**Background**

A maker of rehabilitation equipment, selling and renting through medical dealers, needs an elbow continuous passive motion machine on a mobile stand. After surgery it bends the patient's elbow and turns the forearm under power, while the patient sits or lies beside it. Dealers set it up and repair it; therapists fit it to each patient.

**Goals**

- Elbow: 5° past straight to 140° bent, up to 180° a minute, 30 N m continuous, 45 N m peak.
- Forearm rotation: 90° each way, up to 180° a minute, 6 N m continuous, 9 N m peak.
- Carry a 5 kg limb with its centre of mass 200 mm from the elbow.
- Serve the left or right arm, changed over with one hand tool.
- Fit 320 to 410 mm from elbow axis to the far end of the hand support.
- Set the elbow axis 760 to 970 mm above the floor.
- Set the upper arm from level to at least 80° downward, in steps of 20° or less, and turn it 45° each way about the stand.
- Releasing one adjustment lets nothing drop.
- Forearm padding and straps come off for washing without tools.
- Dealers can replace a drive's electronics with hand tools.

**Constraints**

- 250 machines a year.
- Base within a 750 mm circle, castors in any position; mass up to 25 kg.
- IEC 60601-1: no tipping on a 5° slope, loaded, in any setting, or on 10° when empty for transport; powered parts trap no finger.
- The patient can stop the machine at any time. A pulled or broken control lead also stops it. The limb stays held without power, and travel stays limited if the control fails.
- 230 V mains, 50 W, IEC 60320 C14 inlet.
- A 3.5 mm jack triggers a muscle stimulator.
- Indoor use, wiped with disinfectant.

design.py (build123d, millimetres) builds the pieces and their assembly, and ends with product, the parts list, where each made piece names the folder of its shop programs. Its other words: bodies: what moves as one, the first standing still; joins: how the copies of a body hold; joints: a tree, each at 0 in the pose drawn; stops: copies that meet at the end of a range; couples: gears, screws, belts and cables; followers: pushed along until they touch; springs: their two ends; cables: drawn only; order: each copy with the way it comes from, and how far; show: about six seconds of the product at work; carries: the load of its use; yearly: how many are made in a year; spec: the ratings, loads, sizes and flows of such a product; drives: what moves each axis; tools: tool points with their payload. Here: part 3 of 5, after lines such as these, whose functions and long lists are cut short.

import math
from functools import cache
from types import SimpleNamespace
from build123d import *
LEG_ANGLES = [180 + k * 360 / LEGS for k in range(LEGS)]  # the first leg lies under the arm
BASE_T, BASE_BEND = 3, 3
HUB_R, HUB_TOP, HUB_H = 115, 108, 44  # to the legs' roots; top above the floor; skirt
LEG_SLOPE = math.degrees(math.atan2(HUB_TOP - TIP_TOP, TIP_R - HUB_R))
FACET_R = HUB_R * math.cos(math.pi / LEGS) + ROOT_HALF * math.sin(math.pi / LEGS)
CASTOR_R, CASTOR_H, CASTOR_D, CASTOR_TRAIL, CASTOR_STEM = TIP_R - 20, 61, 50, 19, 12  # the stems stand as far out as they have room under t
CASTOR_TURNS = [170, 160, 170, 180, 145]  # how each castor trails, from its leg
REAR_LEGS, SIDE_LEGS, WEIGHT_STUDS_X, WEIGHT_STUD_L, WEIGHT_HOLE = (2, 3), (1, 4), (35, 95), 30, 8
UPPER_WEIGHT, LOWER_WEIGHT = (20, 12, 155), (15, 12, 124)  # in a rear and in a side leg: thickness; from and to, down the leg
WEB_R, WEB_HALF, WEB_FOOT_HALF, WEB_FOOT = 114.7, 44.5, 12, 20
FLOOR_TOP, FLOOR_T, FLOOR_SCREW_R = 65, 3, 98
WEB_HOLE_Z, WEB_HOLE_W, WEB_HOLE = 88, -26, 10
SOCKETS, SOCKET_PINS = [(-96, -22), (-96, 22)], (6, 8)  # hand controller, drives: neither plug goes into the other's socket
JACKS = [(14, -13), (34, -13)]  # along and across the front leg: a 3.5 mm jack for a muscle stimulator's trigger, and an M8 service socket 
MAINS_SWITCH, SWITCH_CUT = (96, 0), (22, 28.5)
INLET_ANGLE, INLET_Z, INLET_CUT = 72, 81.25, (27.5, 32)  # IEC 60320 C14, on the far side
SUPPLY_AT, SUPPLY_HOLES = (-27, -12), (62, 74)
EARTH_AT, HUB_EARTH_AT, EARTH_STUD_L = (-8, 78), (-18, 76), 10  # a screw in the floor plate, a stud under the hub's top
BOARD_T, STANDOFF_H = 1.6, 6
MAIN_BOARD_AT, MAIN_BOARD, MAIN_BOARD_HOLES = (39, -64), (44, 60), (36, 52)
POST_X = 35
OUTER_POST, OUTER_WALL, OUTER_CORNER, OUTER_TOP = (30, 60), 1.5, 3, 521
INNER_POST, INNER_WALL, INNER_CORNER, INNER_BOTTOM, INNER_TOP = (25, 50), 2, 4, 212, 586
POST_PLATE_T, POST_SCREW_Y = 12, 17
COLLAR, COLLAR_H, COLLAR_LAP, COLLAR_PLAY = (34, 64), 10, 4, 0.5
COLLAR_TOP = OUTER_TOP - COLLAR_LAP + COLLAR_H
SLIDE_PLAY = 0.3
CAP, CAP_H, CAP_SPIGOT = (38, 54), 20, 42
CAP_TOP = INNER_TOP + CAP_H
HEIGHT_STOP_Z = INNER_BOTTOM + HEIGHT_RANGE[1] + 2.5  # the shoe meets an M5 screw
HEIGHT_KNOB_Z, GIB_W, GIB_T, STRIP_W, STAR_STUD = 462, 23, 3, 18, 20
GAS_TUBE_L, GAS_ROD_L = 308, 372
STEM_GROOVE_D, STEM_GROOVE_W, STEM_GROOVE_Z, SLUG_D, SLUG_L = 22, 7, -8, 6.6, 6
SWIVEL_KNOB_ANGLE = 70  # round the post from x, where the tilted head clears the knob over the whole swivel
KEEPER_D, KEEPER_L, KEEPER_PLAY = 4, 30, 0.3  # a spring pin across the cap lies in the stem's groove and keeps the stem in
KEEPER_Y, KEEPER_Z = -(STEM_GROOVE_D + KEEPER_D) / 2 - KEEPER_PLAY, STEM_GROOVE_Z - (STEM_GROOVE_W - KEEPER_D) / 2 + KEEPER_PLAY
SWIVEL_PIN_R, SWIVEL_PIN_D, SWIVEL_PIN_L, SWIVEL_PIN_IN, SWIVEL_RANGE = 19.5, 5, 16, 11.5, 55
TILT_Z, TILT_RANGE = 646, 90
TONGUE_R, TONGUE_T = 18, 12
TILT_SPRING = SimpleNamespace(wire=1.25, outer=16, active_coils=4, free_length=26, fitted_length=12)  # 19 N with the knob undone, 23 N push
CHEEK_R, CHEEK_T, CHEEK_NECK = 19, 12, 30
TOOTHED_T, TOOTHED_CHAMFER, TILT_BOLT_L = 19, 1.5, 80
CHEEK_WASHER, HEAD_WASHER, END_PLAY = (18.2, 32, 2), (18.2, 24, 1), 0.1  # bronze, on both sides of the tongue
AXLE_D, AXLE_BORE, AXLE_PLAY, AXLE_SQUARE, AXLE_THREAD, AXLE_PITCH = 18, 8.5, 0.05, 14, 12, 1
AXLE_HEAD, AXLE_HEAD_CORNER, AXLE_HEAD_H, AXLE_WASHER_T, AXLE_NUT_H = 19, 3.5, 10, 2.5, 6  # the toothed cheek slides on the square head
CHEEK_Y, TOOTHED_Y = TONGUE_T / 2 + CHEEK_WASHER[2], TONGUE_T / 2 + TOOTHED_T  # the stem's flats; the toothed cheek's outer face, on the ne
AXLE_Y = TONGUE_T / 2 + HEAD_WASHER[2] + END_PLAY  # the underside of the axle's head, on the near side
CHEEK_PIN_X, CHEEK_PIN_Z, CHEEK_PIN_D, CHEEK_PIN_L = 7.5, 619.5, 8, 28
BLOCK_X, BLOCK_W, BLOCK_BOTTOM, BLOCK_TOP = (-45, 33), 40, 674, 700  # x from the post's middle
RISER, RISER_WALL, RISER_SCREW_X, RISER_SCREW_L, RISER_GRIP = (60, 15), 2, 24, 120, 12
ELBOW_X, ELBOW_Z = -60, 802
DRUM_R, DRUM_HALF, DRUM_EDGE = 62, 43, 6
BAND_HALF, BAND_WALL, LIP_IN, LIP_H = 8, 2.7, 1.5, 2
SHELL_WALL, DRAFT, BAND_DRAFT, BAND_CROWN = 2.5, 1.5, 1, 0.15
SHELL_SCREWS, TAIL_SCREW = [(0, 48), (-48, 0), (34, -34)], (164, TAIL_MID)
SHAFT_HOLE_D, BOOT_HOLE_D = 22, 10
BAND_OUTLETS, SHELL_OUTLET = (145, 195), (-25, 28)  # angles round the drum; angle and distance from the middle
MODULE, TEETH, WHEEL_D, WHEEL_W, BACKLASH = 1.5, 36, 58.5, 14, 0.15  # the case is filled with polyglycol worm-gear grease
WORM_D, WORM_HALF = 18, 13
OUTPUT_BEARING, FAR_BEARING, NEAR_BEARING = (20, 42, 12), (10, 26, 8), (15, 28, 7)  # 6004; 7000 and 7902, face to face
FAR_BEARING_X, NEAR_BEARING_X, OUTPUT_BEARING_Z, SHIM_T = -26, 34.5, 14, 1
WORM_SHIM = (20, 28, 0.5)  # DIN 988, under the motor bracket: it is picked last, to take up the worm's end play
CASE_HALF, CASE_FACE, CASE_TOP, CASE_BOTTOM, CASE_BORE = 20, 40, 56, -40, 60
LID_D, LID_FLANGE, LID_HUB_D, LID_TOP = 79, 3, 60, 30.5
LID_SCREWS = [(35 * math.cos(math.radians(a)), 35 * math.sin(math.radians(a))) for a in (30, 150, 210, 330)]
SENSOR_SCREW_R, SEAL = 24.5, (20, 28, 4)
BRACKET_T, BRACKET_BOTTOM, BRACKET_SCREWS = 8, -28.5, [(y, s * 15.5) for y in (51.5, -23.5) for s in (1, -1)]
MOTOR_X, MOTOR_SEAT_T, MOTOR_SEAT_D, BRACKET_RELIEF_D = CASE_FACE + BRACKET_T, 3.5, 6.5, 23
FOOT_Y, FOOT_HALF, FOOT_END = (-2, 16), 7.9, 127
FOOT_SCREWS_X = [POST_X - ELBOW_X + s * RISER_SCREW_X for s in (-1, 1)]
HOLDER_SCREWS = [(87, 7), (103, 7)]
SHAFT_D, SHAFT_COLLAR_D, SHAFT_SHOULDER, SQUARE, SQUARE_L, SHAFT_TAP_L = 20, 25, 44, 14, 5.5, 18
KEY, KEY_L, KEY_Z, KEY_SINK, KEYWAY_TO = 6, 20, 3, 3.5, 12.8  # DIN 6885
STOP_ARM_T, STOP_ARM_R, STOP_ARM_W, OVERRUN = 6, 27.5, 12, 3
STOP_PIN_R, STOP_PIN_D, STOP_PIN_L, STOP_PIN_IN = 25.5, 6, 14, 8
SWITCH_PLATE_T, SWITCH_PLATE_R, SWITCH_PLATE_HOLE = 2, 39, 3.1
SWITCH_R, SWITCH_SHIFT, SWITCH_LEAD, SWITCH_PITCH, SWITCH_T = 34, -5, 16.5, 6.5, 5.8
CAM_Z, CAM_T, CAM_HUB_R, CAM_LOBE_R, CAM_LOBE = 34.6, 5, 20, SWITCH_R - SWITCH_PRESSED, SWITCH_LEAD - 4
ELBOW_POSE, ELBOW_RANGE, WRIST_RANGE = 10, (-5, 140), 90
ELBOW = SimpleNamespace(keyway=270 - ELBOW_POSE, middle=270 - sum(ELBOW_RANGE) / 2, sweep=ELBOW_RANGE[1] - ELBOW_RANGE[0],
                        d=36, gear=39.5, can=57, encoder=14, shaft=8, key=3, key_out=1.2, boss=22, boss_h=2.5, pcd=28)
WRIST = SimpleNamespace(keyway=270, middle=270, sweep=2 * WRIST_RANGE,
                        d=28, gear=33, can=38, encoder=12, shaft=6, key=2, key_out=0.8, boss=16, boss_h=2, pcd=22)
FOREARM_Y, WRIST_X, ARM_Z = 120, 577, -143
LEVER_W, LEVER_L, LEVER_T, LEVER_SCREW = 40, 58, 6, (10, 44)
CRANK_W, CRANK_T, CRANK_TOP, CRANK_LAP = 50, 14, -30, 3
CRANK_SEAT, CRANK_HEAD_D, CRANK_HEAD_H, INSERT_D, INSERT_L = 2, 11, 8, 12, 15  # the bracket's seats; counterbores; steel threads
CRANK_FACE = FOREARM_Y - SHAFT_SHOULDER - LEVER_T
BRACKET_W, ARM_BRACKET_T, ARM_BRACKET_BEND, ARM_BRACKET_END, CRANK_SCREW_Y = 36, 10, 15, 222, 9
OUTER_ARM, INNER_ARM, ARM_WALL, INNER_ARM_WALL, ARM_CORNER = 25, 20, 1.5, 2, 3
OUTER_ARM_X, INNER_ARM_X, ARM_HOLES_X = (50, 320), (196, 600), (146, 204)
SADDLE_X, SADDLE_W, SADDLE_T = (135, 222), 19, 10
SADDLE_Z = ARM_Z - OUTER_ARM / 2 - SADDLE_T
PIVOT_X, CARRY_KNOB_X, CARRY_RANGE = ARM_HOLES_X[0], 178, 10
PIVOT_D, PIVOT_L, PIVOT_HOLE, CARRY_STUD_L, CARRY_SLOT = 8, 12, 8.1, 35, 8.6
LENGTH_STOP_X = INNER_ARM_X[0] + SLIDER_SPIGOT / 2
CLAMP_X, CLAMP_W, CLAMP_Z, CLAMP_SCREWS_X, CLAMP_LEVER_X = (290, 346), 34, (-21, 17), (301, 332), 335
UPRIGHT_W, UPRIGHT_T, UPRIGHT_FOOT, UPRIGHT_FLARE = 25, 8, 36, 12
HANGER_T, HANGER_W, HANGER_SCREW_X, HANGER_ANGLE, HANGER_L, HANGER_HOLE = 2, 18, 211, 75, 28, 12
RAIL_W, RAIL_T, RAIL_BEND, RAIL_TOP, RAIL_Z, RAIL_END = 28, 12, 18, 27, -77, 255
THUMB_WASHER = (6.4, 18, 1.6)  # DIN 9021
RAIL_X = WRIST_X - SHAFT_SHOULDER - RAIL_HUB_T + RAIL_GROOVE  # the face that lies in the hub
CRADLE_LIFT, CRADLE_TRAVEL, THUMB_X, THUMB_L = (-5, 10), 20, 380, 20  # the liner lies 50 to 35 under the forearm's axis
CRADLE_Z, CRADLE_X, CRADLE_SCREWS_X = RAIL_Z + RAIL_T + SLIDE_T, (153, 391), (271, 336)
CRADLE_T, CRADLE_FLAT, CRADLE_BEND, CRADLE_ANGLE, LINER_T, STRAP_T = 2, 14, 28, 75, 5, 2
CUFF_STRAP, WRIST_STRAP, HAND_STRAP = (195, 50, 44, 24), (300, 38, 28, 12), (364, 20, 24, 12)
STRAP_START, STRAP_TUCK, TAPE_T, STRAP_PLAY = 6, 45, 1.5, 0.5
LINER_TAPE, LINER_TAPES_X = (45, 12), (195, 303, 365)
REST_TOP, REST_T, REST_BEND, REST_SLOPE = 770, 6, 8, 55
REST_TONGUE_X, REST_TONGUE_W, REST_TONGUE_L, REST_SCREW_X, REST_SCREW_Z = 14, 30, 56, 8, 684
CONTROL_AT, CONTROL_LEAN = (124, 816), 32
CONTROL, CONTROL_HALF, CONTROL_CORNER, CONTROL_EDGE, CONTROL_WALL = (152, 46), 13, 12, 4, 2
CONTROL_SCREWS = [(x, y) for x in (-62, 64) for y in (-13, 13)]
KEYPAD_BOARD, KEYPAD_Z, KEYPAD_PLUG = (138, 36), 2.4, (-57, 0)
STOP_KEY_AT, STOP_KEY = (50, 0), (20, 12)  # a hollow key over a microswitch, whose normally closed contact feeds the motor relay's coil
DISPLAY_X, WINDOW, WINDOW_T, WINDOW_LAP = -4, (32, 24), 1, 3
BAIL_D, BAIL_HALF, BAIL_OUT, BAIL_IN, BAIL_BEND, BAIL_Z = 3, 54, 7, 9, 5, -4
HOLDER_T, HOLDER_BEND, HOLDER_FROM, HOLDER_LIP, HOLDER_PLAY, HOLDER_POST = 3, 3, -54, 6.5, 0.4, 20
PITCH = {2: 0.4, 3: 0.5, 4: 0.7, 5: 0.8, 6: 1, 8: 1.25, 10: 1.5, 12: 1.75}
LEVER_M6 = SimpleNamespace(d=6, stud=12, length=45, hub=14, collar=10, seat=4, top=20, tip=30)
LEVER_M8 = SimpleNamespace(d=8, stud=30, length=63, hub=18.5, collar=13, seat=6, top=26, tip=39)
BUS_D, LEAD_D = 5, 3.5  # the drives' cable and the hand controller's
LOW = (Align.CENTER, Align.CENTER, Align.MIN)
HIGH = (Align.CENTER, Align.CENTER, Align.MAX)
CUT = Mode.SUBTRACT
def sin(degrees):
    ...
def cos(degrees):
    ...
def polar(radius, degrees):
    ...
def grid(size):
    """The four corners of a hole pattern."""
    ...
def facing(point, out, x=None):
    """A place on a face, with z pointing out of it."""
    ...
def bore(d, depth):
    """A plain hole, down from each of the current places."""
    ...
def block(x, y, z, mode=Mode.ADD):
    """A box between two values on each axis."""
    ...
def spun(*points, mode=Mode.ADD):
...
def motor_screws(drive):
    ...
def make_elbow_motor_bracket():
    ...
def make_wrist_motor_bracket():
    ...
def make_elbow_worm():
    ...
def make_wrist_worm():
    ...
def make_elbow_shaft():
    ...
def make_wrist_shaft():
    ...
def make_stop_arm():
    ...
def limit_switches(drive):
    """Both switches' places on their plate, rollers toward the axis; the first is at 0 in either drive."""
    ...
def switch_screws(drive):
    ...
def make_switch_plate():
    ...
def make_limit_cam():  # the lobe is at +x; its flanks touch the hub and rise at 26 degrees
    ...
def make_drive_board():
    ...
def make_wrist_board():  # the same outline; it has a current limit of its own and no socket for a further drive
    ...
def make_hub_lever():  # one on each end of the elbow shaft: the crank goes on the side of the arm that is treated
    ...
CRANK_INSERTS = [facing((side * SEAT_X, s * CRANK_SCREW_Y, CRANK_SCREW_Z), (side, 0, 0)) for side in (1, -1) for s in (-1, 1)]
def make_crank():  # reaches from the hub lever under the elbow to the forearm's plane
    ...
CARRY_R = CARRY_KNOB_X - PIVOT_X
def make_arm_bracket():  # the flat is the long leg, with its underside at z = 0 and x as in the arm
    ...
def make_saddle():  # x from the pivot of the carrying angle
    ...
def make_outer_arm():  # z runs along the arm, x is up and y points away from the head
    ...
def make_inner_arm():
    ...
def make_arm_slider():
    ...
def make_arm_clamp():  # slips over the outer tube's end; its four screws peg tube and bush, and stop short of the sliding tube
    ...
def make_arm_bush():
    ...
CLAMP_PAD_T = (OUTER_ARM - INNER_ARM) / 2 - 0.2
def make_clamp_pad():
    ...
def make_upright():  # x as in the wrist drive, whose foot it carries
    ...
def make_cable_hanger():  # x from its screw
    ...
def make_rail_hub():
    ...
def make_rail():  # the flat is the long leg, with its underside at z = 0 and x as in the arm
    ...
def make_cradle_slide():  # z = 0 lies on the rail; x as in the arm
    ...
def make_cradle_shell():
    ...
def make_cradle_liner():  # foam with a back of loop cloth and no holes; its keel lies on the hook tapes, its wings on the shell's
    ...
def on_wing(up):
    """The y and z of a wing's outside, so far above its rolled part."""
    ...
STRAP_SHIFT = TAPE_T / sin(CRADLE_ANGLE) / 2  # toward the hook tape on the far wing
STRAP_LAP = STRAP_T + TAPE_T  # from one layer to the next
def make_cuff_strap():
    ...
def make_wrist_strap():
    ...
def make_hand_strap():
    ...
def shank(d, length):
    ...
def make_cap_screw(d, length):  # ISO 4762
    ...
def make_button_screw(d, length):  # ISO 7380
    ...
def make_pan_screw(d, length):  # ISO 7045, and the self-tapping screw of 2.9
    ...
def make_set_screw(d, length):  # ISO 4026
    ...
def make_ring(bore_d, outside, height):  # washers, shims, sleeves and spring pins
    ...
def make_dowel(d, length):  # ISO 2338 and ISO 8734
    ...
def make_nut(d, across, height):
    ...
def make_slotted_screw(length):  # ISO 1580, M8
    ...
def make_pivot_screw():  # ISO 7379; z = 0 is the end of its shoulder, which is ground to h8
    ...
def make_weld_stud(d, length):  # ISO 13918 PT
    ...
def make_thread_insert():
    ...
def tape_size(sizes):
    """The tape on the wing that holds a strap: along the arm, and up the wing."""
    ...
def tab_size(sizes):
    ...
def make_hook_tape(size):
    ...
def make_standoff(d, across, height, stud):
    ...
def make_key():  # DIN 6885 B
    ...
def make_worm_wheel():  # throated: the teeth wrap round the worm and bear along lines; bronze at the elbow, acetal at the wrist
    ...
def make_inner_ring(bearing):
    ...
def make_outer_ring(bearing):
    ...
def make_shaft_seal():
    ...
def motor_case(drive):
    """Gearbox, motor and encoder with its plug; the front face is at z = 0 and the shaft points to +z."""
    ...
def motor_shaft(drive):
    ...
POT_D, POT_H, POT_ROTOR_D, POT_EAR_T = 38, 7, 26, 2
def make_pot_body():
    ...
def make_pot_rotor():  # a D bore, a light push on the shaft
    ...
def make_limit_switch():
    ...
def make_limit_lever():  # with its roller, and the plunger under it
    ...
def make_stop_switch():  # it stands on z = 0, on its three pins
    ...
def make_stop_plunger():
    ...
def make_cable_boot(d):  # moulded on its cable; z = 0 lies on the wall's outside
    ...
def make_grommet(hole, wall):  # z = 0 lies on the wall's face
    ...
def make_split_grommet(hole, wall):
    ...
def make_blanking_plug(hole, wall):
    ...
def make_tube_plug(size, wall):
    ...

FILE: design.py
def lever_insert(size):
    with BuildPart() as insert:
        shank(size.d, size.stud)
        Cylinder(size.collar / 2, size.seat, align=LOW)
        Cylinder(0.31 * size.hub, size.seat + 0.3 * size.top, align=LOW)
        Cylinder(0.12 * size.hub, 0.95 * size.top, align=LOW)
        with Locations((0, 0, 0.88 * size.top)):
            Cylinder(0.23 * size.hub, 0.1 * size.top, align=LOW)
    return insert.part


def lever_handle(size):
    with BuildPart() as handle:
        for x, z, w, h in ((0, 0.7 * size.top, 0.62, 0.5), (0.3 * size.length, 0.86 * size.top, 0.54, 0.42),
                           (0.65 * size.length, size.tip - 0.42 * size.hub, 0.64, 0.44), (size.length, size.tip - 0.2 * size.hub, 0.68, 0.4)):
            with BuildSketch(Plane((x, 0, z), x_dir=(0, 1, 0), z_dir=(1, 0, 0))):
                Ellipse(w * size.hub / 2, h * size.hub / 2)
        loft()
        with Locations((0, 0, size.seat)):
            Cone(size.hub / 2, 0.44 * size.hub, size.top - size.seat, align=LOW)
            Cylinder(0.31 * size.hub + 0.1, 0.3 * size.top + 0.3, align=LOW, mode=CUT)
            Cylinder(0.23 * size.hub + 0.15, size.top, align=LOW, mode=CUT)
    return handle.part


@cache
def make_star_grip(insert=9):  # DIN 6336, 40
    with BuildPart() as grip:
        with BuildSketch(Plane.XY.offset(13)) as star:
            Circle(20)
            with PolarLocations(22.4, 7):
                Circle(6, mode=CUT)
            fillet(star.vertices(), 2.4)
        extrude(amount=13)
        with Locations((0, 0, -10)):
            Sphere(36, mode=Mode.INTERSECT)
        Cylinder(7, 13, align=LOW)
        Cylinder(insert / 2, 15, align=LOW, mode=CUT)
    return grip.part


STAR_BUSH_D, STAR_BUSH_DEPTH = 10.5, 14


@cache
def make_star_bush():
    with BuildPart() as bush:
        Cylinder(STAR_BUSH_D / 2, 15, align=LOW)
        Cylinder(4, STAR_BUSH_DEPTH, align=LOW, mode=CUT)
    return bush.part


@cache
def make_star_stud(length):
    with BuildPart() as stud:
        Cylinder(4.5, 15, align=LOW)
        shank(8, length)
    return stud.part


@cache
def make_thumb_screw():  # DIN 464, M6
    with BuildPart() as screw:
        spun((0, 0), (6, 0), (6, 10), (11.4, 10), (12, 10.6), (12, 14.4), (11.4, 15), (0, 15))
        with Locations((0, 0, 12.5)), PolarLocations(12, 24):
            Box(0.8, 0.8, 5, rotation=(0, 0, 45), mode=CUT)
        shank(6, THUMB_L)
    return screw.part


@cache
def make_gas_tube():  # hangs from z = 0
    with BuildPart() as cylinder:
        spun((0, 8), (2.4, 8), (3, 7.4), (3, 0), (8, 0), (9, -1), (9, 1 - GAS_TUBE_L), (8, -GAS_TUBE_L), (4.05, -GAS_TUBE_L), (4.05, -12), (0, -12))
    return cylinder.part


@cache
def make_gas_rod():
    with BuildPart() as rod:
        Cylinder(4, GAS_ROD_L, align=LOW)
        shank(6, 8)
    return rod.part


CASTOR_AXLE = CASTOR_D / 2 - CASTOR_H


def on_axle(y):
    return Location((CASTOR_TRAIL, y, CASTOR_AXLE), (90, 0, 0))


@cache
def make_castor_stem():
    with BuildPart() as stem:
        Cylinder(5, CASTOR_STEM, align=LOW)
        chamfer(stem.edges().sort_by(Axis.Z)[-1], 1)
        with BuildSketch():
            RegularPolygon(8, 6, major_radius=False)
        extrude(amount=-3)
        Cylinder(4, 25.5, align=HIGH)
    return stem.part


@cache
def make_castor_hood():
    with BuildPart() as hood:
        with BuildSketch(Plane.XZ):
            with Locations((CASTOR_TRAIL, CASTOR_AXLE)):
                Circle(CASTOR_D / 2 + 3)
                Rectangle(3 * CASTOR_D, 3 * CASTOR_D, rotation=35, align=(Align.CENTER, Align.MAX), mode=CUT)
        extrude(amount=23.5, both=True)
        fillet(hood.edges().filter_by(GeomType.CIRCLE), 1.5)
        with Locations((0, 0, -3.2)):
            Cylinder(9, CASTOR_D / 2, align=HIGH)
        with Locations((CASTOR_TRAIL + 19.5, 0, CASTOR_AXLE + 21)):
            Box(13, 24, 3.5)  # brake pedal
        with Locations(on_axle(0)):
            Cylinder(15, 15)
        with Locations(on_axle(-15.75), on_axle(15.75)):
            Cylinder(CASTOR_D / 2 + 1, 16.5, mode=CUT)
        with Locations(on_axle(0)):
            Cylinder(3, 40)
        bore(8.2, 25.7)
    return hood.part


@cache
def make_castor_wheel():  # about z, with its outer face up
    r = CASTOR_D / 2
    with BuildPart() as wheel:
        spun((3.1, -8.1), (r - 2, -8.1), (r, -6.1), (r, 6.1), (r - 2, 8.1), (18, 8.1), (18, 6.6), (6, 6.6), (6, 8.1), (0, 8.1), (0, 4.2), (3.1, 4.2))
    return wheel.part


SUPPLY_TERMINALS = [(41, -33.25 + 9.5 * k, 19.5) for k in range(5)]  # L, N, earth, minus, plus


@cache
def make_supply():
    with BuildPart() as supply:
        block((-49.5, 32.5), (-41, 41), (0, 30))
        Box(99, 82, 1.5, align=LOW)
        block((32.5, 47.5), (-38.75, 10.25), (0, 17))
        with Locations(*[(40, -38 + 9.5 * k, 0) for k in range(6)]):
            Box(15, 1.5, 25, align=LOW)
        with Locations(*SUPPLY_TERMINALS):
            Cylinder(3.3, 2.5, align=HIGH)
        with Locations((-8.5, 0, 30)), GridLocations(8, 8, 8, 8):
            bore(5, 1)
        with Locations(*[(x, y, 3.5) for x, y in grid(SUPPLY_HOLES[::-1])]):
            Cylinder(2.7, 3.5, align=HIGH)
            bore(3, 3.5)
    return supply.part


@cache
def make_terminal_cover():
    with BuildPart() as cover:
        block((32.5, 49.5), (-38.75, 10.25), (28.3, 29.5))
        block((48.3, 49.5), (-38.75, 10.25), (22.5, 29.5))
    return cover.part


@cache
def make_inlet():
    with BuildPart() as inlet:
        rounded((31, 36), 2, (0, 3))
        rounded(INLET_CUT, 2.3, (-24, 0), grow=-0.4)
        with BuildSketch(Plane.XY.offset(3)):
            Polygon((-12.3, -3.3), (12.3, -3.3), (12.3, 8.3), (7.3, 13.3), (-7.3, 13.3), (-12.3, 8.3), align=None)
        extrude(amount=-16.5, mode=CUT)
        for x, y in ((-7, 3), (7, 3), (0, 7)):
            block((x - 1, x + 1), (y - 2, y + 2), (-14, 1.5))
            block((x - 0.4, x + 0.4), (y - 3.15, y + 3.15), (-32, -24))
        with BuildSketch(Plane.XZ):  # snaps
            Polygon((13.25, -BASE_T - 0.1), (14.5, -BASE_T - 0.1), (13.25, -BASE_T - 7), align=None)
            mirror(about=Plane.YZ)
        extrude(amount=4, both=True)
        with BuildSketch(Plane.XY.offset(3)):  # drawer for both fuses
            with Locations((0, -10.2)):
                Rectangle(24, 8)
                Rectangle(23, 7, mode=CUT)
        extrude(amount=-1.5, mode=CUT)
    return inlet.part


ROCKER_TABS = [(x, y) for x in (0, 10) for y in (-5.5, 5.5)]


@cache
def make_mains_switch():
    with BuildPart() as housing:
        rounded((31, 25), 1, (0, 2.2))
        Box(SWITCH_CUT[1] - 0.3, SWITCH_CUT[0] - 0.3, 17, align=HIGH)
        with BuildSketch(Plane.XZ):  # snaps
            Polygon((14, -BASE_T), (14.85, -BASE_T), (14, -11), align=None)
            mirror(about=Plane.YZ)
        extrude(amount=4.8, both=True)
        block((-13.1, 13.1), (-10.15, 10.15), (-5.6, 2.2), CUT)
        with Locations(Location((0, 0, 1.1), (90, 0, 0))):
            Cylinder(0.65, 21.2, mode=CUT)
        with Locations(*[(x, y, -17) for x, y in ROCKER_TABS]):
            Box(0.8, 6.3, 9, align=HIGH)
    return housing.part


@cache
def make_mains_rocker():  # about its pivot
    with BuildPart() as rocker:
        with BuildSketch(Plane.XZ):
            Circle(12.95)
            Polygon((0, 1.4), (13, 3.2), (13, -2), (-13, -2), (-13, 3.2), align=None, mode=Mode.INTERSECT)
        extrude(amount=10, both=True)
        with Locations(Rotation(90, 0, 0)):
            Cylinder(0.6, 21.1)
    return rocker.part


def contacts(pins, z):
    """One in the middle, the others round it."""
    return [(0, 0, z), *[(*polar(3.8, 90 + 360 * (k + 0.5) / (pins - 1)), z) for k in range(pins - 1)]]


@cache
def make_socket(pins):  # GX16; the panel's back lies on z = 0
    with BuildPart() as socket:
        spun((0, -7.5), (8, -7.5), (8, -2.5), (9.5, -2.5), (9.5, 0), (8, 0), (8, 11.1), (7.6, 11.5), (6.6, 11.5), (6.6, 1), (0, 1))
        block((-1.1, 1.1), (6, 7.2), (1, 11.5), CUT)  # keyway
        with Locations(*contacts(pins, -12)):
            Cylinder(0.5, 20, align=LOW)
    return socket.part


PLUG_L = 52


@cache
def make_plug(pins):  # GX16 with a moulded boot; z as in the socket
    with BuildPart() as plug:
        spun((0, 1), (6.45, 1), (6.45, 11.5), (8, 11.5), (8, 5.5), (9.5, 5.5), (9.5, 15), (8.5, 15.2), (8.5, 32), (5.5, 38), (4, PLUG_L), (2.6, PLUG_L), (2.6, 34), (0, 34))
        with Locations(*contacts(pins, 9)):
            bore(1.1, 8)
    return plug.part


@cache
def make_jack():  # 3.5 mm socket with a dust cap; z = 0 lies on the panel
    with BuildPart() as jack:
        spun((0, 11), (6, 11), (8, 9), (8, 0), (5, 0), (5, -9), (4, -9), (4, -14), (0, -14))
        with PolarLocations(2.5, 3):
            Box(0.4, 2, 18, align=HIGH)
    return jack.part


@cache
def make_service_socket():  # IEC 61076-2-104, M8, three contacts; z = 0 lies on the panel
    with BuildPart() as socket:
        spun((0, 2.5), (2.7, 2.5), (2.7, -4), (4, -4), (4, 3), (6.1, 3), (6.5, 2.6), (6.5, 0), (5, 0), (5, -12), (0, -12))
        with Locations((0, 0, 2.5)), PolarLocations(1.7, 3):
            bore(1.05, 7)
        with Locations((0, 0, -12)), PolarLocations(1.7, 3):
            Cylinder(0.7, 3, align=HIGH)
    return socket.part


@cache
def make_service_cap():  # z as in the socket
    with BuildPart() as cap:
        spun((0, 11), (5.5, 11), (7, 9.5), (7, 3), (4, 3), (4, -2), (2.9, -2), (2.9, 3), (0, 3))
    return cap.part


@cache
def make_earth_tag():
    with BuildPart() as tag:
        Cylinder(4, 0.8, align=LOW)
        block((3, 9), (-2, 2), (0, 0.8))
        with Locations(facing((8, 0, 2), (1, 0, 0))):
            Cylinder(2, 8, align=LOW)
        Cylinder(4.3 / 2, 0.8, align=LOW, mode=CUT)
    return tag.part


@cache
def make_display():  # 0.96 inch OLED module, standing on its pin header and two feet
    with BuildPart() as display:
        block((-13.5, 13.5), (-13.5, 13.5), (3, 4.2))
        block((-13, 13), (-9.5, 9.5), (4.2, 6))
        block((-5, 5), (10.8, 13.3), (0, 3))
        with Locations((-11, -11), (11, -11)):
            Cylinder(1.5, 3, align=LOW)
    return display.part

# ======== Frames and places

BEHIND = FOOT_HALF + HOLDER_POST  # the holder's front face, behind the head's middle
HEAD = facing((ELBOW_X, 0, ELBOW_Z), (0, -1, 0), (1, 0, 0))
ARM = facing((ELBOW_X, FOREARM_Y, ELBOW_Z), (sin(ELBOW_POSE), 0, cos(ELBOW_POSE)), (-cos(ELBOW_POSE), 0, sin(ELBOW_POSE)))
DRUM = ARM * facing((WRIST_X, 0, 0), (-1, 0, 0), (0, 0, -1))
HANDSET = facing((CONTROL_AT[0], BEHIND + HOLDER_T + HOLDER_PLAY + CONTROL_HALF, CONTROL_AT[1]), (0, -1, 0), (cos(CONTROL_LEAN), 0, -sin(CONTROL_LEAN)))
UNITS = [(HEAD, ELBOW), (DRUM, WRIST)]
OVER = Rot(180, 0, 0)
SIDES = [Location(), OVER]
LEG_FRAMES = [Rot(0, 0, a) * Pos(HUB_R, 0, HUB_TOP - BASE_T) * Rot(0, LEG_SLOPE, 0) for a in LEG_ANGLES]
WEB_FRAMES = [Rot(0, 0, a) * facing((WEB_R - BASE_T, 0, HUB_TOP - BASE_T), (1, 0, 0), (0, 0, -1)) for a in LEG_ANGLES]
CASTORS = [Rot(0, 0, a) * Pos(CASTOR_R, 0, CASTOR_H) * Rot(0, 0, turn) for a, turn in zip(LEG_ANGLES, CASTOR_TURNS)]
SUPPLY = Location((*SUPPLY_AT, FLOOR_TOP), 90)
INLET = facing((*polar(FACET_R, INLET_ANGLE), INLET_Z), (*polar(1, INLET_ANGLE), 0), (0, 0, 1))
SWITCH = Location((*MAINS_SWITCH, HUB_TOP), 90)
EARTH = Location((*EARTH_AT, FLOOR_TOP), 0)
MAIN = Pos(*MAIN_BOARD_AT, FLOOR_TOP + STANDOFF_H)
BOARD_SEAT = facing((0, CASE_BOTTOM, 0), (0, -1, 0), (1, 0, 0))
SWITCH_SEAT = Pos(0, 0, -LID_TOP - SWITCH_PLATE_T)
HANGER = ARM * Pos(HANGER_SCREW_X, 0, SADDLE_Z - ARM_BRACKET_T - HANGER_T)
HANGER_EYE = HANGER * Pos(ARM_BRACKET_END - HANGER_SCREW_X - 2, 0, -HANGER_T) * Rot(0, HANGER_ANGLE, 0) * Pos(HANGER_HOLE, 0, 2 * HANGER_T)

BOOTS = [HEAD * outlet(a) for a in BAND_OUTLETS] + [DRUM * outlet(SHELL_OUTLET[0], -SHELL_OUTLET[1]), HANDSET * LEAD_OUTLET]
BLANKS = [HEAD * outlet(SHELL_OUTLET[0], -SHELL_OUTLET[1])] + [DRUM * outlet(a) for a in BAND_OUTLETS]
HUB_EARTH = Pos(*HUB_EARTH_AT, HUB_TOP - BASE_T) * OVER
JACK_PLACES = [LEG_FRAMES[0] * Pos(*at, BASE_T) for at in JACKS]
AXLE = facing((POST_X, -AXLE_Y, TILT_Z), (0, -1, 0), (1, 0, 0))
TOOTHED = facing((POST_X, -TOOTHED_Y, TILT_Z), (0, 1, 0), (1, 0, 0))
AXLE_NUT = facing((POST_X, CHEEK_Y + CHEEK_T + AXLE_WASHER_T, TILT_Z), (0, 1, 0), (1, 0, 0))
SPRING_SEAT = AXLE_NUT * Pos(0, 0, AXLE_NUT_H)
TILT_KNOB = SPRING_SEAT * Pos(0, 0, TILT_SPRING.fitted_length + 2)
STOP_SWITCH = HANDSET * Location((*STOP_KEY_AT, KEYPAD_Z + BOARD_T), 90)
WEIGHT_LEGS = {**dict.fromkeys(REAR_LEGS, UPPER_WEIGHT[0]), **dict.fromkeys(SIDE_LEGS, LOWER_WEIGHT[0])}  # each with its weight's thickness
WEIGHT_STUDS = [LEG_FRAMES[k] * Pos(x, 0) * OVER for k in WEIGHT_LEGS for x in WEIGHT_STUDS_X]
WEIGHT_SEATS = [LEG_FRAMES[k] * Pos(x, 0, -t) * OVER for k, t in WEIGHT_LEGS.items() for x in WEIGHT_STUDS_X]
SLUG = facing((POST_X, 0, CAP_TOP + STEM_GROOVE_Z), (*polar(1, SWIVEL_KNOB_ANGLE), 0)) * Pos(0, 0, STEM_GROOVE_D / 2)
ARM_LEVER = ARM * facing((CLAMP_LEVER_X, 0, ARM_Z - INNER_ARM / 2 - CLAMP_PAD_T - LEVER_M6.stud), (0, 0, -1), (-1, 0, 0))
RAIL_LEVER = ARM * facing((RAIL_X - RAIL_T - 1.6, 0, 0), (-1, 0, 0), (0, cos(5), sin(5)))
STAR_KNOBS = [facing((POST_X, INNER_POST[1] / 2 + GIB_T + STAR_STUD, HEIGHT_KNOB_Z), (0, 1, 0)), SLUG * Pos(0, 0, SLUG_L + STAR_STUD)]  # height, swivel
PIVOT = ARM * Pos(PIVOT_X, 0, SADDLE_Z) * OVER
CARRY_KNOB = ARM * Pos(CARRY_KNOB_X, 0, SADDLE_Z - ARM_BRACKET_T - 1.6) * OVER


def along_arm(x):
    """The frame of the arm's tubes at x: z along the arm, x up."""
    return ARM * facing((x, 0, ARM_Z), (1, 0, 0), (0, 0, 1))


def output(unit):
    """The frame that turns with a drive's output shaft."""
    frame, drive = unit
    return frame * Rot(0, 0, drive.keyway)


def cam(unit):
    frame, drive = unit
    return frame * Rot(0, 0, SWITCH_LEAD + drive.sweep / 2 + drive.keyway - drive.middle) * Pos(0, 0, -CAM_Z - CAM_T)


def strap_place(sizes):
    return ARM * Pos(sizes[0], -STRAP_SHIFT, CRADLE_Z - STRAP_T)


def wing_place(x, up, side):
    """On the outside of the cradle's near (1) or far (-1) wing."""
    y, z = on_wing(up)
    return ARM * facing((x, side * y, CRADLE_Z + z), (0, side * sin(CRADLE_ANGLE), -cos(CRADLE_ANGLE)), (1, 0, 0))


def tape_place(sizes):
    return wing_place(sizes[0], (STRAP_START + sizes[2]) / 2, -1)


def tab_place(sizes):
    return wing_place(sizes[0], sizes[2] / 2 + 1, -1) * Pos(0, 0, STRAP_LAP)


def under(x, y):
    return Pos(x, y, FLOOR_TOP - FLOOR_T) * OVER


if __name__ == "__main__":
    assembly = Compound(children=[
        # base
        Pos(0, 0, HUB_TOP - BASE_T) * make_hub(),  # Hub-1
        LEG_FRAMES[0] * make_front_leg(),  # Front leg-1
        *[place * make_leg() for place in LEG_FRAMES[1:]],  # Leg
        *[place * make_leg_web() for place in WEB_FRAMES],  # Leg web
        *[Rot(0, 0, a) * Pos(CASTOR_R, 0, CASTOR_H) * make_castor_plate() for a in LEG_ANGLES],  # Castor plate
        *[place * make_castor_stem() for place in CASTORS],  # Castor stem
        *[place * make_castor_hood() for place in CASTORS],  # Castor hood
        *[place * facing((CASTOR_TRAIL, s * 15.9, CASTOR_AXLE), (0, s, 0)) * make_castor_wheel() for place in CASTORS for s in (1, -1)],  # Castor wheel
        *[place * make_weld_stud(6, WEIGHT_STUD_L) for place in WEIGHT_STUDS],  # Weld stud
        *[LEG_FRAMES[k] * Pos(0, 0, -UPPER_WEIGHT[0]) * make_upper_weight() for k in REAR_LEGS],  # Upper weight
        *[LEG_FRAMES[k] * Pos(0, 0, -LOWER_WEIGHT[0]) * make_lower_weight() for k in SIDE_LEGS],  # Lower weight
        *[place * make_ring(6.4, 12, 1.6) for place in WEIGHT_SEATS],  # Weight washer
        *[place * Pos(0, 0, 1.6) * make_nut(6, 10, 5.2) for place in WEIGHT_SEATS],  # Weight nut
        Pos(0, 0, FLOOR_TOP - FLOOR_T) * make_floor_plate(),  # Floor plate-1
        *[Location((*at, FLOOR_TOP + BASE_T), a + 30) * make_nut(6, 10, 5.2) for at, a in zip(FLOOR_SCREWS, LEG_ANGLES)],  # Weld nut
        *[under(*at) * make_button_screw(6, 12) for at in FLOOR_SCREWS],  # Floor screw
        SUPPLY * make_supply(),  # Power supply-1
        SUPPLY * make_terminal_cover(),  # Terminal cover-1
        *[under(*at) * make_pan_screw(3, 6) for at in SUPPLY_SCREWS],  # Supply screw
        *[Pos(*at, FLOOR_TOP) * make_standoff(3, 5.5, STANDOFF_H, 5) for at in MAIN_BOARD_SCREWS],  # Board standoff
        MAIN * make_main_board(),  # Main board-1
        *[Pos(*at, FLOOR_TOP + STANDOFF_H + BOARD_T) * make_pan_screw(3, 5) for at in MAIN_BOARD_SCREWS],  # Board screw
        EARTH * make_earth_tag(),  # Earth tag-1
        EARTH * Pos(0, 0, 0.8) * make_ring(4.3, 8, 0.5),  # Toothed washer-1
        EARTH * Pos(0, 0, 1.3) * make_button_screw(4, 8),  # Earth screw-1
        HUB_EARTH * make_weld_stud(4, EARTH_STUD_L),  # Earth stud-1
        HUB_EARTH * Pos(0, 0, 1) * make_earth_tag(),  # Earth tag-2
        HUB_EARTH * Pos(0, 0, 1.8) * make_ring(4.3, 8, 0.5),  # Toothed washer-2
        HUB_EARTH * Pos(0, 0, 2.3) * make_nut(4, 7, 3.2),  # Earth nut-1
        INLET * make_inlet(),  # Mains inlet-1
        SWITCH * make_mains_switch(),  # Mains switch-1
        SWITCH * Pos(0, 0, 1.1) * Rot(0, 8, 0) * make_mains_rocker(),  # Mains rocker-1
        Pos(*SOCKETS[0], HUB_TOP - BASE_T) * make_socket(SOCKET_PINS[0]),  # Controller socket-1
        Pos(*SOCKETS[1], HUB_TOP - BASE_T) * make_socket(SOCKET_PINS[1]),  # Drive socket-1
        *[Pos(*at, HUB_TOP) * make_nut(16, 18, 2) for at in SOCKETS],  # Socket nut
        Pos(*SOCKETS[0], HUB_TOP - BASE_T) * make_plug(SOCKET_PINS[0]),  # Controller plug-1
        Pos(*SOCKETS[1], HUB_TOP - BASE_T) * make_plug(SOCKET_PINS[1]),  # Drive plug-1
        JACK_PLACES[0] * make_jack(),  # Jack socket-1
        JACK_PLACES[1] * make_service_socket(),  # Service socket-1
        JACK_PLACES[1] * make_service_cap(),  # Service cap-1
        *[LEG_FRAMES[0] * Pos(*at, -2.5) * make_nut(10, 13, 2.5) for at in JACKS],  # Jack nut
        WEB_FRAMES[0] * Pos(HUB_TOP - BASE_T - WEB_HOLE_Z, WEB_HOLE_W, BASE_T) * make_grommet(WEB_HOLE, BASE_T),  # Web grommet-1
        # post
        Pos(POST_X, 0, FLOOR_TOP) * make_outer_post(),  # Outer post-1
        Pos(POST_X, 0, FLOOR_TOP) * make_post_foot(),  # Post foot-1
        facing((POST_X, OUTER_POST[1] / 2, HEIGHT_KNOB_Z), (0, 1, 0), (-1, 0, 0)) * make_clamp_strip(),  # Clamp strip-1
        *[under(*at) * make_cap_screw(8, 12) for at in POST_SCREWS],  # Post screw
        facing((POST_X, OUTER_POST[1] / 2 + POST_PLATE_T, HEIGHT_STOP_Z), (0, 1, 0)) * make_button_screw(5, 16),  # Height stop screw-1
        facing((POST_X, INNER_POST[1] / 2, GIB_BOTTOM), (0, 1, 0), (-1, 0, 0)) * make_clamp_gib(),  # Clamp gib-1
        facing((POST_X, -(INNER_POST[1] + SLIDE_PLAY) / 2, OUTER_TOP), (0, -1, 0), (1, 0, 0)) * make_glide_strip(),  # Glide strip-1
        *[place * make_star_grip() for place in STAR_KNOBS],  # Star knob
        *[place * make_star_stud(STAR_STUD) for place in STAR_KNOBS],  # Star knob stud
        Pos(POST_X, 0, OUTER_TOP - COLLAR_LAP) * make_post_collar(),  # Post collar-1
        Pos(POST_X, COLLAR_SCREW_Y, COLLAR_TOP) * make_button_screw(4, 16),  # Collar screw-1
        Pos(POST_X, 0, INNER_BOTTOM) * make_inner_post(),  # Inner post-1
        Pos(POST_X, 0, INNER_BOTTOM) * make_post_shoe(),  # Post shoe-1
        Pos(POST_X, 0, INNER_TOP) * make_post_cap(),  # Post cap-1
        *[facing((POST_X - 12, y, z), (1, 0, 0)) * make_ring(2.4, 4, 24) for y, z in POST_PINS],  # Spring pin
        Pos(POST_X, 0, INNER_TOP - CAP_SPIGOT) * make_gas_tube(),  # Gas spring tube-1
        Pos(POST_X, 0, FLOOR_TOP + POST_PLATE_T) * make_gas_rod(),  # Gas spring rod-1
        # swivel and tilt
        Pos(POST_X, -SWIVEL_PIN_R, CAP_TOP - SWIVEL_PIN_IN) * make_dowel(SWIVEL_PIN_D, SWIVEL_PIN_L),  # Swivel stop pin-1
        facing((POST_X - KEEPER_L / 2, KEEPER_Y, CAP_TOP + KEEPER_Z), (1, 0, 0)) * make_ring(2.4, KEEPER_D, KEEPER_L),  # Keeper pin-1
        SLUG * make_clamp_slug(),  # Clamp slug-1
        Pos(POST_X, 0, CAP_TOP) * make_swivel_stem(),  # Swivel stem-1
        *[facing((POST_X + s * CHEEK_PIN_X, -CHEEK_Y, CHEEK_PIN_Z), (0, 1, 0)) * make_dowel(CHEEK_PIN_D, CHEEK_PIN_L) for s in (-1, 1)],  # Cheek dowel
        facing((POST_X, CHEEK_Y + CHEEK_T, TILT_Z), (0, -1, 0), (1, 0, 0)) * make_fixed_cheek(),  # Fixed cheek-1
        facing((POST_X, TONGUE_T / 2, TILT_Z), (0, 1, 0)) * make_ring(*CHEEK_WASHER),  # Cheek washer-1
        AXLE * make_tilt_axle(),  # Tilt axle-1
        AXLE * OVER * make_ring(*HEAD_WASHER),  # Thrust washer-1
        AXLE_NUT * OVER * make_ring(13, 24, AXLE_WASHER_T),  # Axle washer-1
        AXLE_NUT * make_nut(AXLE_THREAD, 18, AXLE_NUT_H),  # Axle nut-1
        TOOTHED * make_toothed_cheek(),  # Toothed cheek-1
        TOOTHED * Rot(180, 0, 90) * make_slotted_screw(TILT_BOLT_L),  # Tilt bolt-1
        SPRING_SEAT * make_tilt_spring(),  # Tilt spring-1
        TILT_KNOB * OVER * make_ring(8.4, 24, 2),  # Tilt washer-1
        TILT_KNOB * make_star_grip(STAR_BUSH_D),  # Tilt knob-1
        TILT_KNOB * make_star_bush(),  # Tilt knob bush-1
        # head carrier, rests, hand controller
        Pos(POST_X, 0, TILT_Z) * make_head_block(),  # Head block-1
        Pos(POST_X, 0, BLOCK_TOP) * make_riser(),  # Riser-1
        *[Pos(POST_X + s * RISER_SCREW_X, 0, RISER_SEAT) * OVER * make_cap_screw(6, RISER_SCREW_L) for s in (-1, 1)],  # Riser screw
        Pos(0, -FOREARM_Y, REST_TOP - REST_T) * make_near_rest_plate(),  # Near rest plate-1
        Pos(0, FOREARM_Y, REST_TOP - REST_T) * make_far_rest_plate(),  # Far rest plate-1
        *[facing((x, s * (BLOCK_W / 2 + REST_T), REST_SCREW_Z), (0, s, 0)) * make_button_screw(5, 16) for s in (-1, 1) for x in REST_SCREWS_X],  # Rest screw
        *[Pos(0, s * FOREARM_Y, REST_TOP) * make_rest_pad() for s in (-1, 1)],  # Rest pad
        *[HEAD * Pos(*at, -FOOT_HALF) * OVER * make_standoff(4, 7, HOLDER_POST, 8) for at in HOLDER_SCREWS],  # Holder standoff
        HANDSET * Pos(0, 0, CONTROL_HALF + HOLDER_PLAY) * make_controller_holder(),  # Controller holder-1
        *[HEAD * Pos(*at, -BEHIND - HOLDER_T) * OVER * make_button_screw(4, 8) for at in HOLDER_SCREWS],  # Holder screw
        HANDSET * make_controller_front(),  # Controller front-1
        HANDSET * make_controller_back(),  # Controller back-1
        HANDSET * Pos(0, 0, KEYPAD_Z) * make_keypad_board(),  # Keypad board-1
        HANDSET * Pos(DISPLAY_X, 0, KEYPAD_Z + BOARD_T) * make_display(),  # Display-1
        STOP_SWITCH * make_stop_switch(),  # Stop switch-1
        STOP_SWITCH * make_stop_plunger(),  # Stop switch plunger-1
        HANDSET * Pos(*KEY_MAT_AT, KEYPAD_Z + BOARD_T) * make_key_mat(),  # Key mat-1
        HANDSET * Pos(DISPLAY_X, 0, CONTROL_HALF - WINDOW_T) * make_window(),  # Window-1
        HANDSET * Pos(0, CONTROL[1] / 2 - BAIL_IN, BAIL_Z) * make_bail(),  # Bail-1
        *[HANDSET * Pos(*at, KEYPAD_Z - 2) * OVER * make_pan_screw(2.9, 9.5) for at in CONTROL_SCREWS],  # Controller screw
        # the two drive units: the elbow's copies come first
        *[frame * make_gear_case() for frame, _ in UNITS],  # Gear case
        *[frame * side * make_bearing_lid() for frame, _ in UNITS for side in SIDES],  # Bearing lid
        *[frame * side * Pos(*at, CASE_HALF + LID_FLANGE) * make_cap_screw(4, 12) for frame, _ in UNITS for side in SIDES for at in LID_SCREWS],  # Lid screw
        *[frame * side * Pos(0, 0, OUTPUT_BEARING_Z) * make_outer_ring(OUTPUT_BEARING) for frame, _ in UNITS for side in SIDES],  # Output bearing outer
        *[frame * side * Pos(0, 0, OUTPUT_BEARING_Z) * make_inner_ring(OUTPUT_BEARING) for frame, _ in UNITS for side in SIDES],  # Output bearing inner
        *[frame * side * Pos(0, 0, LID_TOP - SEAL[2]) * make_shaft_seal() for frame, _ in UNITS for side in SIDES],  # Shaft seal
        *[frame * Pos(*at, OUTPUT_BEARING_Z + STOP_PIN_IN - STOP_PIN_L) * make_dowel(STOP_PIN_D, STOP_PIN_L) for frame, drive in UNITS for at in stop_pins(drive)],  # Stop pin
        HEAD * make_elbow_motor_bracket(),  # Elbow motor bracket-1
        DRUM * make_wrist_motor_bracket(),  # Wrist motor bracket-1
        *[frame * facing((MOTOR_X, y, z), (1, 0, 0)) * make_cap_screw(4, 16) for frame, _ in UNITS for y, z in BRACKET_SCREWS],  # Bracket screw
        HEAD * on_worm_axis(MOTOR_X, -1) * Rot(0, 0, 90) * motor_case(ELBOW),  # Elbow motor-1
        HEAD * on_worm_axis(MOTOR_X, -1) * motor_shaft(ELBOW),  # Elbow motor shaft-1
        DRUM * on_worm_axis(MOTOR_X, -1) * Rot(0, 0, 90) * motor_case(WRIST),  # Wrist motor-1
        DRUM * on_worm_axis(MOTOR_X, -1) * motor_shaft(WRIST),  # Wrist motor shaft-1
        *[frame * seat * make_button_screw(3, 8) for frame, drive in UNITS for seat in motor_screws(drive)],  # Motor screw
        HEAD * on_worm_axis(0) * make_elbow_worm(),  # Elbow worm-1
        DRUM * on_worm_axis(0) * make_wrist_worm(),  # Wrist worm-1
        *[frame * on_worm_axis(FAR_BEARING_X) * make_outer_ring(FAR_BEARING) for frame, _ in UNITS],  # Far bearing outer
        *[frame * on_worm_axis(FAR_BEARING_X) * make_inner_ring(FAR_BEARING) for frame, _ in UNITS],  # Far bearing inner
        *[frame * on_worm_axis(NEAR_BEARING_X) * make_outer_ring(NEAR_BEARING) for frame, _ in UNITS],  # Near bearing outer
        *[frame * on_worm_axis(NEAR_BEARING_X) * make_inner_ring(NEAR_BEARING) for frame, _ in UNITS],  # Near bearing inner
        output(UNITS[0]) * make_elbow_shaft(),  # Elbow shaft-1
        output(UNITS[1]) * make_wrist_shaft(),  # Wrist shaft-1
        output(UNITS[0]) * make_worm_wheel(),  # Elbow wheel-1
        output(UNITS[1]) * make_worm_wheel(),  # Wrist wheel-1
        *[output(unit) * Pos(SHAFT_D / 2 - KEY_SINK, 0, KEY_Z) * make_key() for unit in UNITS],  # Key
        *[output(unit) * Pos(0, 0, WHEEL_W / 2) * make_stop_arm() for unit in UNITS],  # Stop arm
        *[output(unit) * Pos(0, 0, WHEEL_W / 2 + STOP_ARM_T) * make_ring(20.1, 25.9, SHIM_T) for unit in UNITS],  # Shim ring
        *[frame * on_worm_axis(WORM_END) * make_ring(WORM_SHIM[0] + 0.1, WORM_SHIM[1] - 0.1, WORM_SHIM[2]) for frame, _ in UNITS],  # Worm shim
        *[frame * Pos(0, 0, LID_TOP) * make_pot_body() for frame, _ in UNITS],  # Potentiometer
        *[output(unit) * Pos(0, 0, LID_TOP + 0.5) * make_pot_rotor() for unit in UNITS],  # Potentiometer rotor
        *[frame * side * Pos(0, s * SENSOR_SCREW_R, LID_TOP + POT_EAR_T) * make_button_screw(3, 8) for frame, _ in UNITS for side in SIDES for s in (-1, 1)],  # Sensor screw
        *[frame * SWITCH_SEAT * make_switch_plate() for frame, _ in UNITS],  # Switch plate
        *[frame * SWITCH_SEAT * place * Pos(0, 0, -SWITCH_T) * make_limit_switch() for frame, drive in UNITS for place in limit_switches(drive)],  # Limit switch
        *[frame * SWITCH_SEAT * place * Pos(0, 0, -SWITCH_T) * make_limit_lever() for frame, drive in UNITS for place in limit_switches(drive)],  # Limit switch lever
        *[frame * SWITCH_SEAT * place * Pos(0, 0, -SWITCH_T) * OVER * make_pan_screw(2, 10) for frame, drive in UNITS for place in switch_screws(drive)],  # Switch screw
        *[frame * SWITCH_SEAT * place * Pos(0, 0, SWITCH_PLATE_T) * make_nut(2, 4, 1.6) for frame, drive in UNITS for place in switch_screws(drive)],  # Switch nut
        *[cam(unit) * make_limit_cam() for unit in UNITS],  # Limit cam
        *[cam(unit) * facing((0.02 - SHAFT_D / 2 - 6, 0, CAM_T / 2), (-1, 0, 0)) * make_set_screw(3, 6) for unit in UNITS],  # Cam set screw
        *[frame * BOARD_SEAT * Pos(at) * make_standoff(3, 5.5, STANDOFF_H, 5) for frame, _ in UNITS for at in DRIVE_BOARD_SCREWS],  # Board standoff
        HEAD * BOARD_SEAT * Pos(0, 0, STANDOFF_H) * make_drive_board(),  # Drive board-1
        DRUM * BOARD_SEAT * Pos(0, 0, STANDOFF_H) * make_wrist_board(),  # Wrist board-1
        *[frame * BOARD_SEAT * Pos(*at, STANDOFF_H + BOARD_T) * make_pan_screw(3, 5) for frame, _ in UNITS for at in DRIVE_BOARD_SCREWS],  # Board screw
        *[frame * make_drive_band() for frame, _ in UNITS],  # Drive band
        *[frame * make_front_shell() for frame, _ in UNITS],  # Front shell
        *[frame * make_back_shell() for frame, _ in UNITS],  # Back shell
        *[frame * Pos(*at) * side * Pos(0, 0, CASE_HALF + SCREW_FLOOR) * make_cap_screw(3, 8) for frame, _ in UNITS for side in SIDES for at in SHELL_SCREWS],  # Shell screw
        *[frame * Pos(*TAIL_SCREW) * side * Pos(0, 0, BAND_HALF + SCREW_FLOOR) * make_pan_screw(2.9, 9.5) for frame, _ in UNITS for side in SIDES],  # Tail screw
        *[place * make_cable_boot(BUS_D) for place in BOOTS[:3]],  # Cable boot
        BOOTS[3] * make_cable_boot(LEAD_D),  # Lead boot-1
        *[place * make_blanking_plug(BOOT_HOLE_D, 3.1) for place in BLANKS],  # Blanking plug
        DRUM * OVER * Pos(0, 0, DRUM_HALF) * make_blanking_plug(SHAFT_HOLE_D + 0.4, SHELL_WALL),  # Shaft hole plug-1
        # crank and arm
        *[output(UNITS[0]) * side * Pos(0, 0, SHAFT_SHOULDER) * make_hub_lever() for side in SIDES],  # Hub lever
        *[HEAD * side * Pos(0, 0, SHAFT_SHOULDER + LEVER_T) * make_ring(8.4, 24, 2) for side in SIDES],  # Hub washer
        *[HEAD * side * Pos(0, 0, SHAFT_SHOULDER + LEVER_T + 2) * make_button_screw(8, 16) for side in SIDES],  # Hub screw
        ARM * make_crank(),  # Crank-1
        *[ARM * facing((s * LEVER_SCREW[0], CRANK_FACE - CRANK_T + CRANK_HEAD_H, -LEVER_SCREW[1]), (0, -1, 0)) * make_cap_screw(6, 12) for s in (-1, 1)],  # Crank screw
        *[ARM * place * make_thread_insert() for place in CRANK_INSERTS],  # Thread insert
        ARM * Pos(0, 0, SADDLE_Z - ARM_BRACKET_T) * make_arm_bracket(),  # Arm bracket-1
        *[ARM * place * Pos(0, 0, ARM_BRACKET_T) * make_button_screw(8, 25) for place in CRANK_INSERTS[:2]],  # Arm bracket screw
        HANGER * make_cable_hanger(),  # Cable hanger-1
        HANGER * OVER * make_button_screw(5, 10),  # Hanger screw-1
        HANGER_EYE * make_split_grommet(10, HANGER_T),  # Hanger grommet-1
        CARRY_KNOB * OVER * make_ring(8.4, 16, 1.6),  # Clamp washer-1
        CARRY_KNOB * make_star_grip(STAR_BUSH_D),  # Carry knob-1
        CARRY_KNOB * make_star_bush(),  # Carry knob bush-1
        ARM * Pos(PIVOT_X, 0, SADDLE_Z) * make_saddle(),  # Saddle-1
        PIVOT * make_pivot_screw(),  # Pivot screw-1
        PIVOT * Pos(0, 0, PIVOT_L - 1.6) * make_ring(8.4, 16, 1.6),  # Pivot washer-1
        PIVOT * Pos(CARRY_R, 0, CARRY_STUD_L - SADDLE_T) * make_set_screw(8, CARRY_STUD_L),  # Carry stud-1
        along_arm(OUTER_ARM_X[0]) * make_outer_arm(),  # Outer arm-1
        along_arm(OUTER_ARM_X[0]) * OVER * make_tube_plug(OUTER_ARM, ARM_WALL),  # Outer arm plug-1
        along_arm(CLAMP_X[0]) * make_arm_clamp(),  # Arm clamp-1
        along_arm(OUTER_ARM_X[1]) * make_arm_bush(),  # Arm bush-1

        ARM * Pos(CLAMP_LEVER_X, 0, ARM_Z - INNER_ARM / 2 - CLAMP_PAD_T) * make_clamp_pad(),  # Clamp pad-1
        *[ARM * facing((x, s * CLAMP_W / 2, ARM_Z), (0, s, 0)) * make_button_screw(4, 6) for x in CLAMP_SCREWS_X for s in (-1, 1)],  # Clamp screw
        ARM_LEVER * lever_insert(LEVER_M6),  # Arm lever stud-1
        ARM_LEVER * lever_handle(LEVER_M6),  # Arm lever-1
        along_arm(INNER_ARM_X[0]) * make_inner_arm(),  # Inner arm-1
        along_arm(INNER_ARM_X[0]) * make_arm_slider(),  # Arm slider-1
        ARM * facing((LENGTH_STOP_X, -INNER_ARM / 2, ARM_Z), (0, -1, 0)) * make_cap_screw(4, 12),  # Length stop screw-1
        along_arm(INNER_ARM_X[1]) * make_tube_plug(INNER_ARM, INNER_ARM_WALL),  # Inner arm plug-1
        DRUM * facing((0, FOOT_Y[0], 0), (0, -1, 0), (1, 0, 0)) * make_upright(),  # Upright-1
        *[DRUM * facing((x, FOOT_Y[0] - UPRIGHT_T, 0), (0, -1, 0)) * make_button_screw(6, 20) for x in FOOT_SCREWS_X],  # Upright screw
        # rail and cradle
        output(UNITS[1]) * Pos(0, 0, SHAFT_SHOULDER) * make_rail_hub(),  # Rail hub-1
        ARM * Pos(0, 0, RAIL_Z) * make_rail(),  # Rail-1
        RAIL_LEVER * OVER * make_ring(8.4, 16, 1.6),  # Clamp washer-2
        RAIL_LEVER * lever_insert(LEVER_M8),  # Rail lever stud-1
        RAIL_LEVER * lever_handle(LEVER_M8),  # Rail lever-1
        ARM * Pos(0, 0, RAIL_Z + RAIL_T) * make_cradle_slide(),  # Cradle slide-1
        ARM * Pos(THUMB_X, 0, RAIL_Z) * OVER * make_ring(*THUMB_WASHER),  # Thumb washer-1
        ARM * Pos(THUMB_X, 0, RAIL_Z - THUMB_WASHER[2]) * OVER * make_thumb_screw(),  # Thumb screw-1
        ARM * Pos(0, 0, CRADLE_Z) * make_cradle_shell(),  # Cradle shell-1
        *[ARM * Pos(x, 0, CRADLE_Z + CRADLE_T) * make_button_screw(4, 12) for x in CRADLE_SCREWS_X],  # Cradle screw
        *[ARM * Pos(x, 0, CRADLE_Z + CRADLE_T) * make_hook_tape(LINER_TAPE) for x in LINER_TAPES_X],  # Liner hook tape
        ARM * Pos(0, 0, CRADLE_Z + CRADLE_T + TAPE_T) * make_cradle_liner(),  # Cradle liner-1
        strap_place(CUFF_STRAP) * make_cuff_strap(),  # Cuff strap-1
        strap_place(WRIST_STRAP) * make_wrist_strap(),  # Wrist strap-1
        strap_place(HAND_STRAP) * make_hand_strap(),  # Hand strap-1
        tape_place(CUFF_STRAP) * make_hook_tape(tape_size(CUFF_STRAP)),  # Cuff hook tape-1
        tape_place(WRIST_STRAP) * make_hook_tape(tape_size(WRIST_STRAP)),  # Wrist hook tape-1
        tape_place(HAND_STRAP) * make_hook_tape(tape_size(HAND_STRAP)),  # Hand hook tape-1
        tab_place(CUFF_STRAP) * make_hook_tape(tab_size(CUFF_STRAP)),  # Cuff hook tab-1
        tab_place(WRIST_STRAP) * make_hook_tape(tab_size(WRIST_STRAP)),  # Wrist hook tab-1
        tab_place(HAND_STRAP) * make_hook_tape(tab_size(HAND_STRAP)),  # Hand hook tab-1
    ])


# ======== The product

def names(piece, *numbers):
    return [f"{piece}-{n}" for n in numbers]


def run(piece, first, count):
    return names(piece, *range(first, first + count))


def at(frame, x=0, y=0, z=0):
    return [round(v, 3) for v in (frame * Pos(x, y, z)).position]


def way(frame, x, y, z):
    return [round(v, 5) for v in ((frame * Pos(x, y, z)).position - frame.position).normalized()]


def made(name, material, finish, **more):
    return {name: {"folder": name.lower().replace(" ", "_"), "material": material, "finish": finish, **more}}


def bought(name, article, finish=None, material=None, grams=None, **more):
    given = {"finish": finish, "material": material, "grams": grams}
    return {name: {"bought": article, **{key: value for key, value in given.items() if value}, **more}}


def thread(male, d, start, end, pitch=None):
    return {"male": male, "d": d, "pitch": pitch or PITCH[d], "from": list(start), "to": list(end)}


def stud(d, length):
    return thread(True, d, (0, 0, 0), (0, 0, -length))


def lever(name, size, finish):
    article = f"adjustable clamping lever M{size.d} x {size.stud}, lever {size.length} mm, zinc"
    return {**bought(name, article, finish, "zinc"), **bought(name + " stud", article, "blackened steel", "steel", threads=[stud(size.d, size.stud)])}


def bearing(name, article, *more):
    return {**bought(name + " outer", article, *more), **bought(name + " inner", article, *more)}


def star_knob(name, length):
    article = f"star knob 40, M8x{length} stud, DIN 6336"
    return {**bought(name, article, DARK, "PA6", 16.5), **bought(name + " stud", article, ZINC, "steel", threads=[stud(8, length)])}


def star_nut(name):
    article = "star knob 40, M8 threaded bush, DIN 6336"
    return {**bought(name, article, DARK, "PA6", 16.5), **bought(name + " bush", article, ZINC, "steel", 4, threads=[thread(False, 8, (0, 0, 0), (0, 0, STAR_BUSH_DEPTH))])}


def motor(name, drive, article, grams):
    holes = [polar(drive.pcd / 2, 45 + 90 * k) for k in range(4)]
    return {**bought(name, article, "zinc steel", "steel", grams, threads=[thread(False, 3, (x, y, 0), (x, y, -7)) for x, y in holes]),
            **bought(name + " shaft", article, "steel", "steel")}


STEEL, STAINLESS, ALU, SHEET_ALU, ACETAL = "mild steel S235", "stainless steel 304", "aluminium 6061-T6", "aluminium 5052-H32", "acetal (POM)"
CASE_STEEL = "case-hardening steel 16MnCr5"
WHITE, BLACK, BRIGHT, SATIN, ZINC = "#e9ebf2 paint", "#18181a paint", "stainless steel", "aluminium", "zinc steel"
COVER_GREY, DARK = "#dfe2ea plastic", "#161618 plastic"
CASTOR = f"swivel castor with two wheels of 50 mm and a brake, stem M10 x {CASTOR_STEM}, 40 kg"
PSU = "medical power supply, enclosed, 100-240 V in, 24 V 2.2 A 50 W out"
ROCKER = "mains rocker switch, lit, two poles, 250 V 16 A, for a 28.5 x 22 hole"
JACK = "panel jack socket 3.5 mm, 3-pole, switched, M10 bush, with dust cap"
MICROSWITCH = "subminiature microswitch with lever, roller, 13 x 6, 3 A, solder tags"
STOP_MICROSWITCH = "snap-action changeover switch, pin plunger, gold contacts, 0.1 A 30 V, board pins 0.9 x 0.4 (Omron D2F-01)"
WORM_WHEEL = f"throated worm wheel, module {MODULE}, {TEETH} teeth, for a one-start right-hand worm of {WORM_D}, bore {SHAFT_D} H7 with keyway"
GAS_SPRING = "gas spring 8/18, stroke 260, 663 long between its shoulders, 120 N, M6 ends"
POT = "hollow-shaft potentiometer 10 k, bore 20 with a flat, 340 degrees"

PIECES = [
    made("Hub", STEEL, WHITE), made("Leg", STEEL, WHITE), made("Front leg", STEEL, WHITE), made("Leg web", STEEL, WHITE),
    made("Castor plate", STEEL, WHITE), made("Floor plate", STEEL, ZINC), made("Main board", "FR4", "green plastic"),
    made("Upper weight", STEEL, WHITE), made("Lower weight", STEEL, WHITE),
    made("Outer post", STEEL, WHITE), made("Post foot", STEEL, WHITE), made("Clamp strip", STEEL, WHITE), made("Clamp gib", "brass C260", "brass"),
    made("Post collar", ACETAL, "#303238 plastic"), made("Inner post", "aluminium 6063-T6", SATIN), made("Post shoe", ACETAL, "white plastic"),
    made("Post cap", ALU, SATIN), made("Swivel stem", STAINLESS, BRIGHT), made("Clamp slug", "brass C360", "brass"),
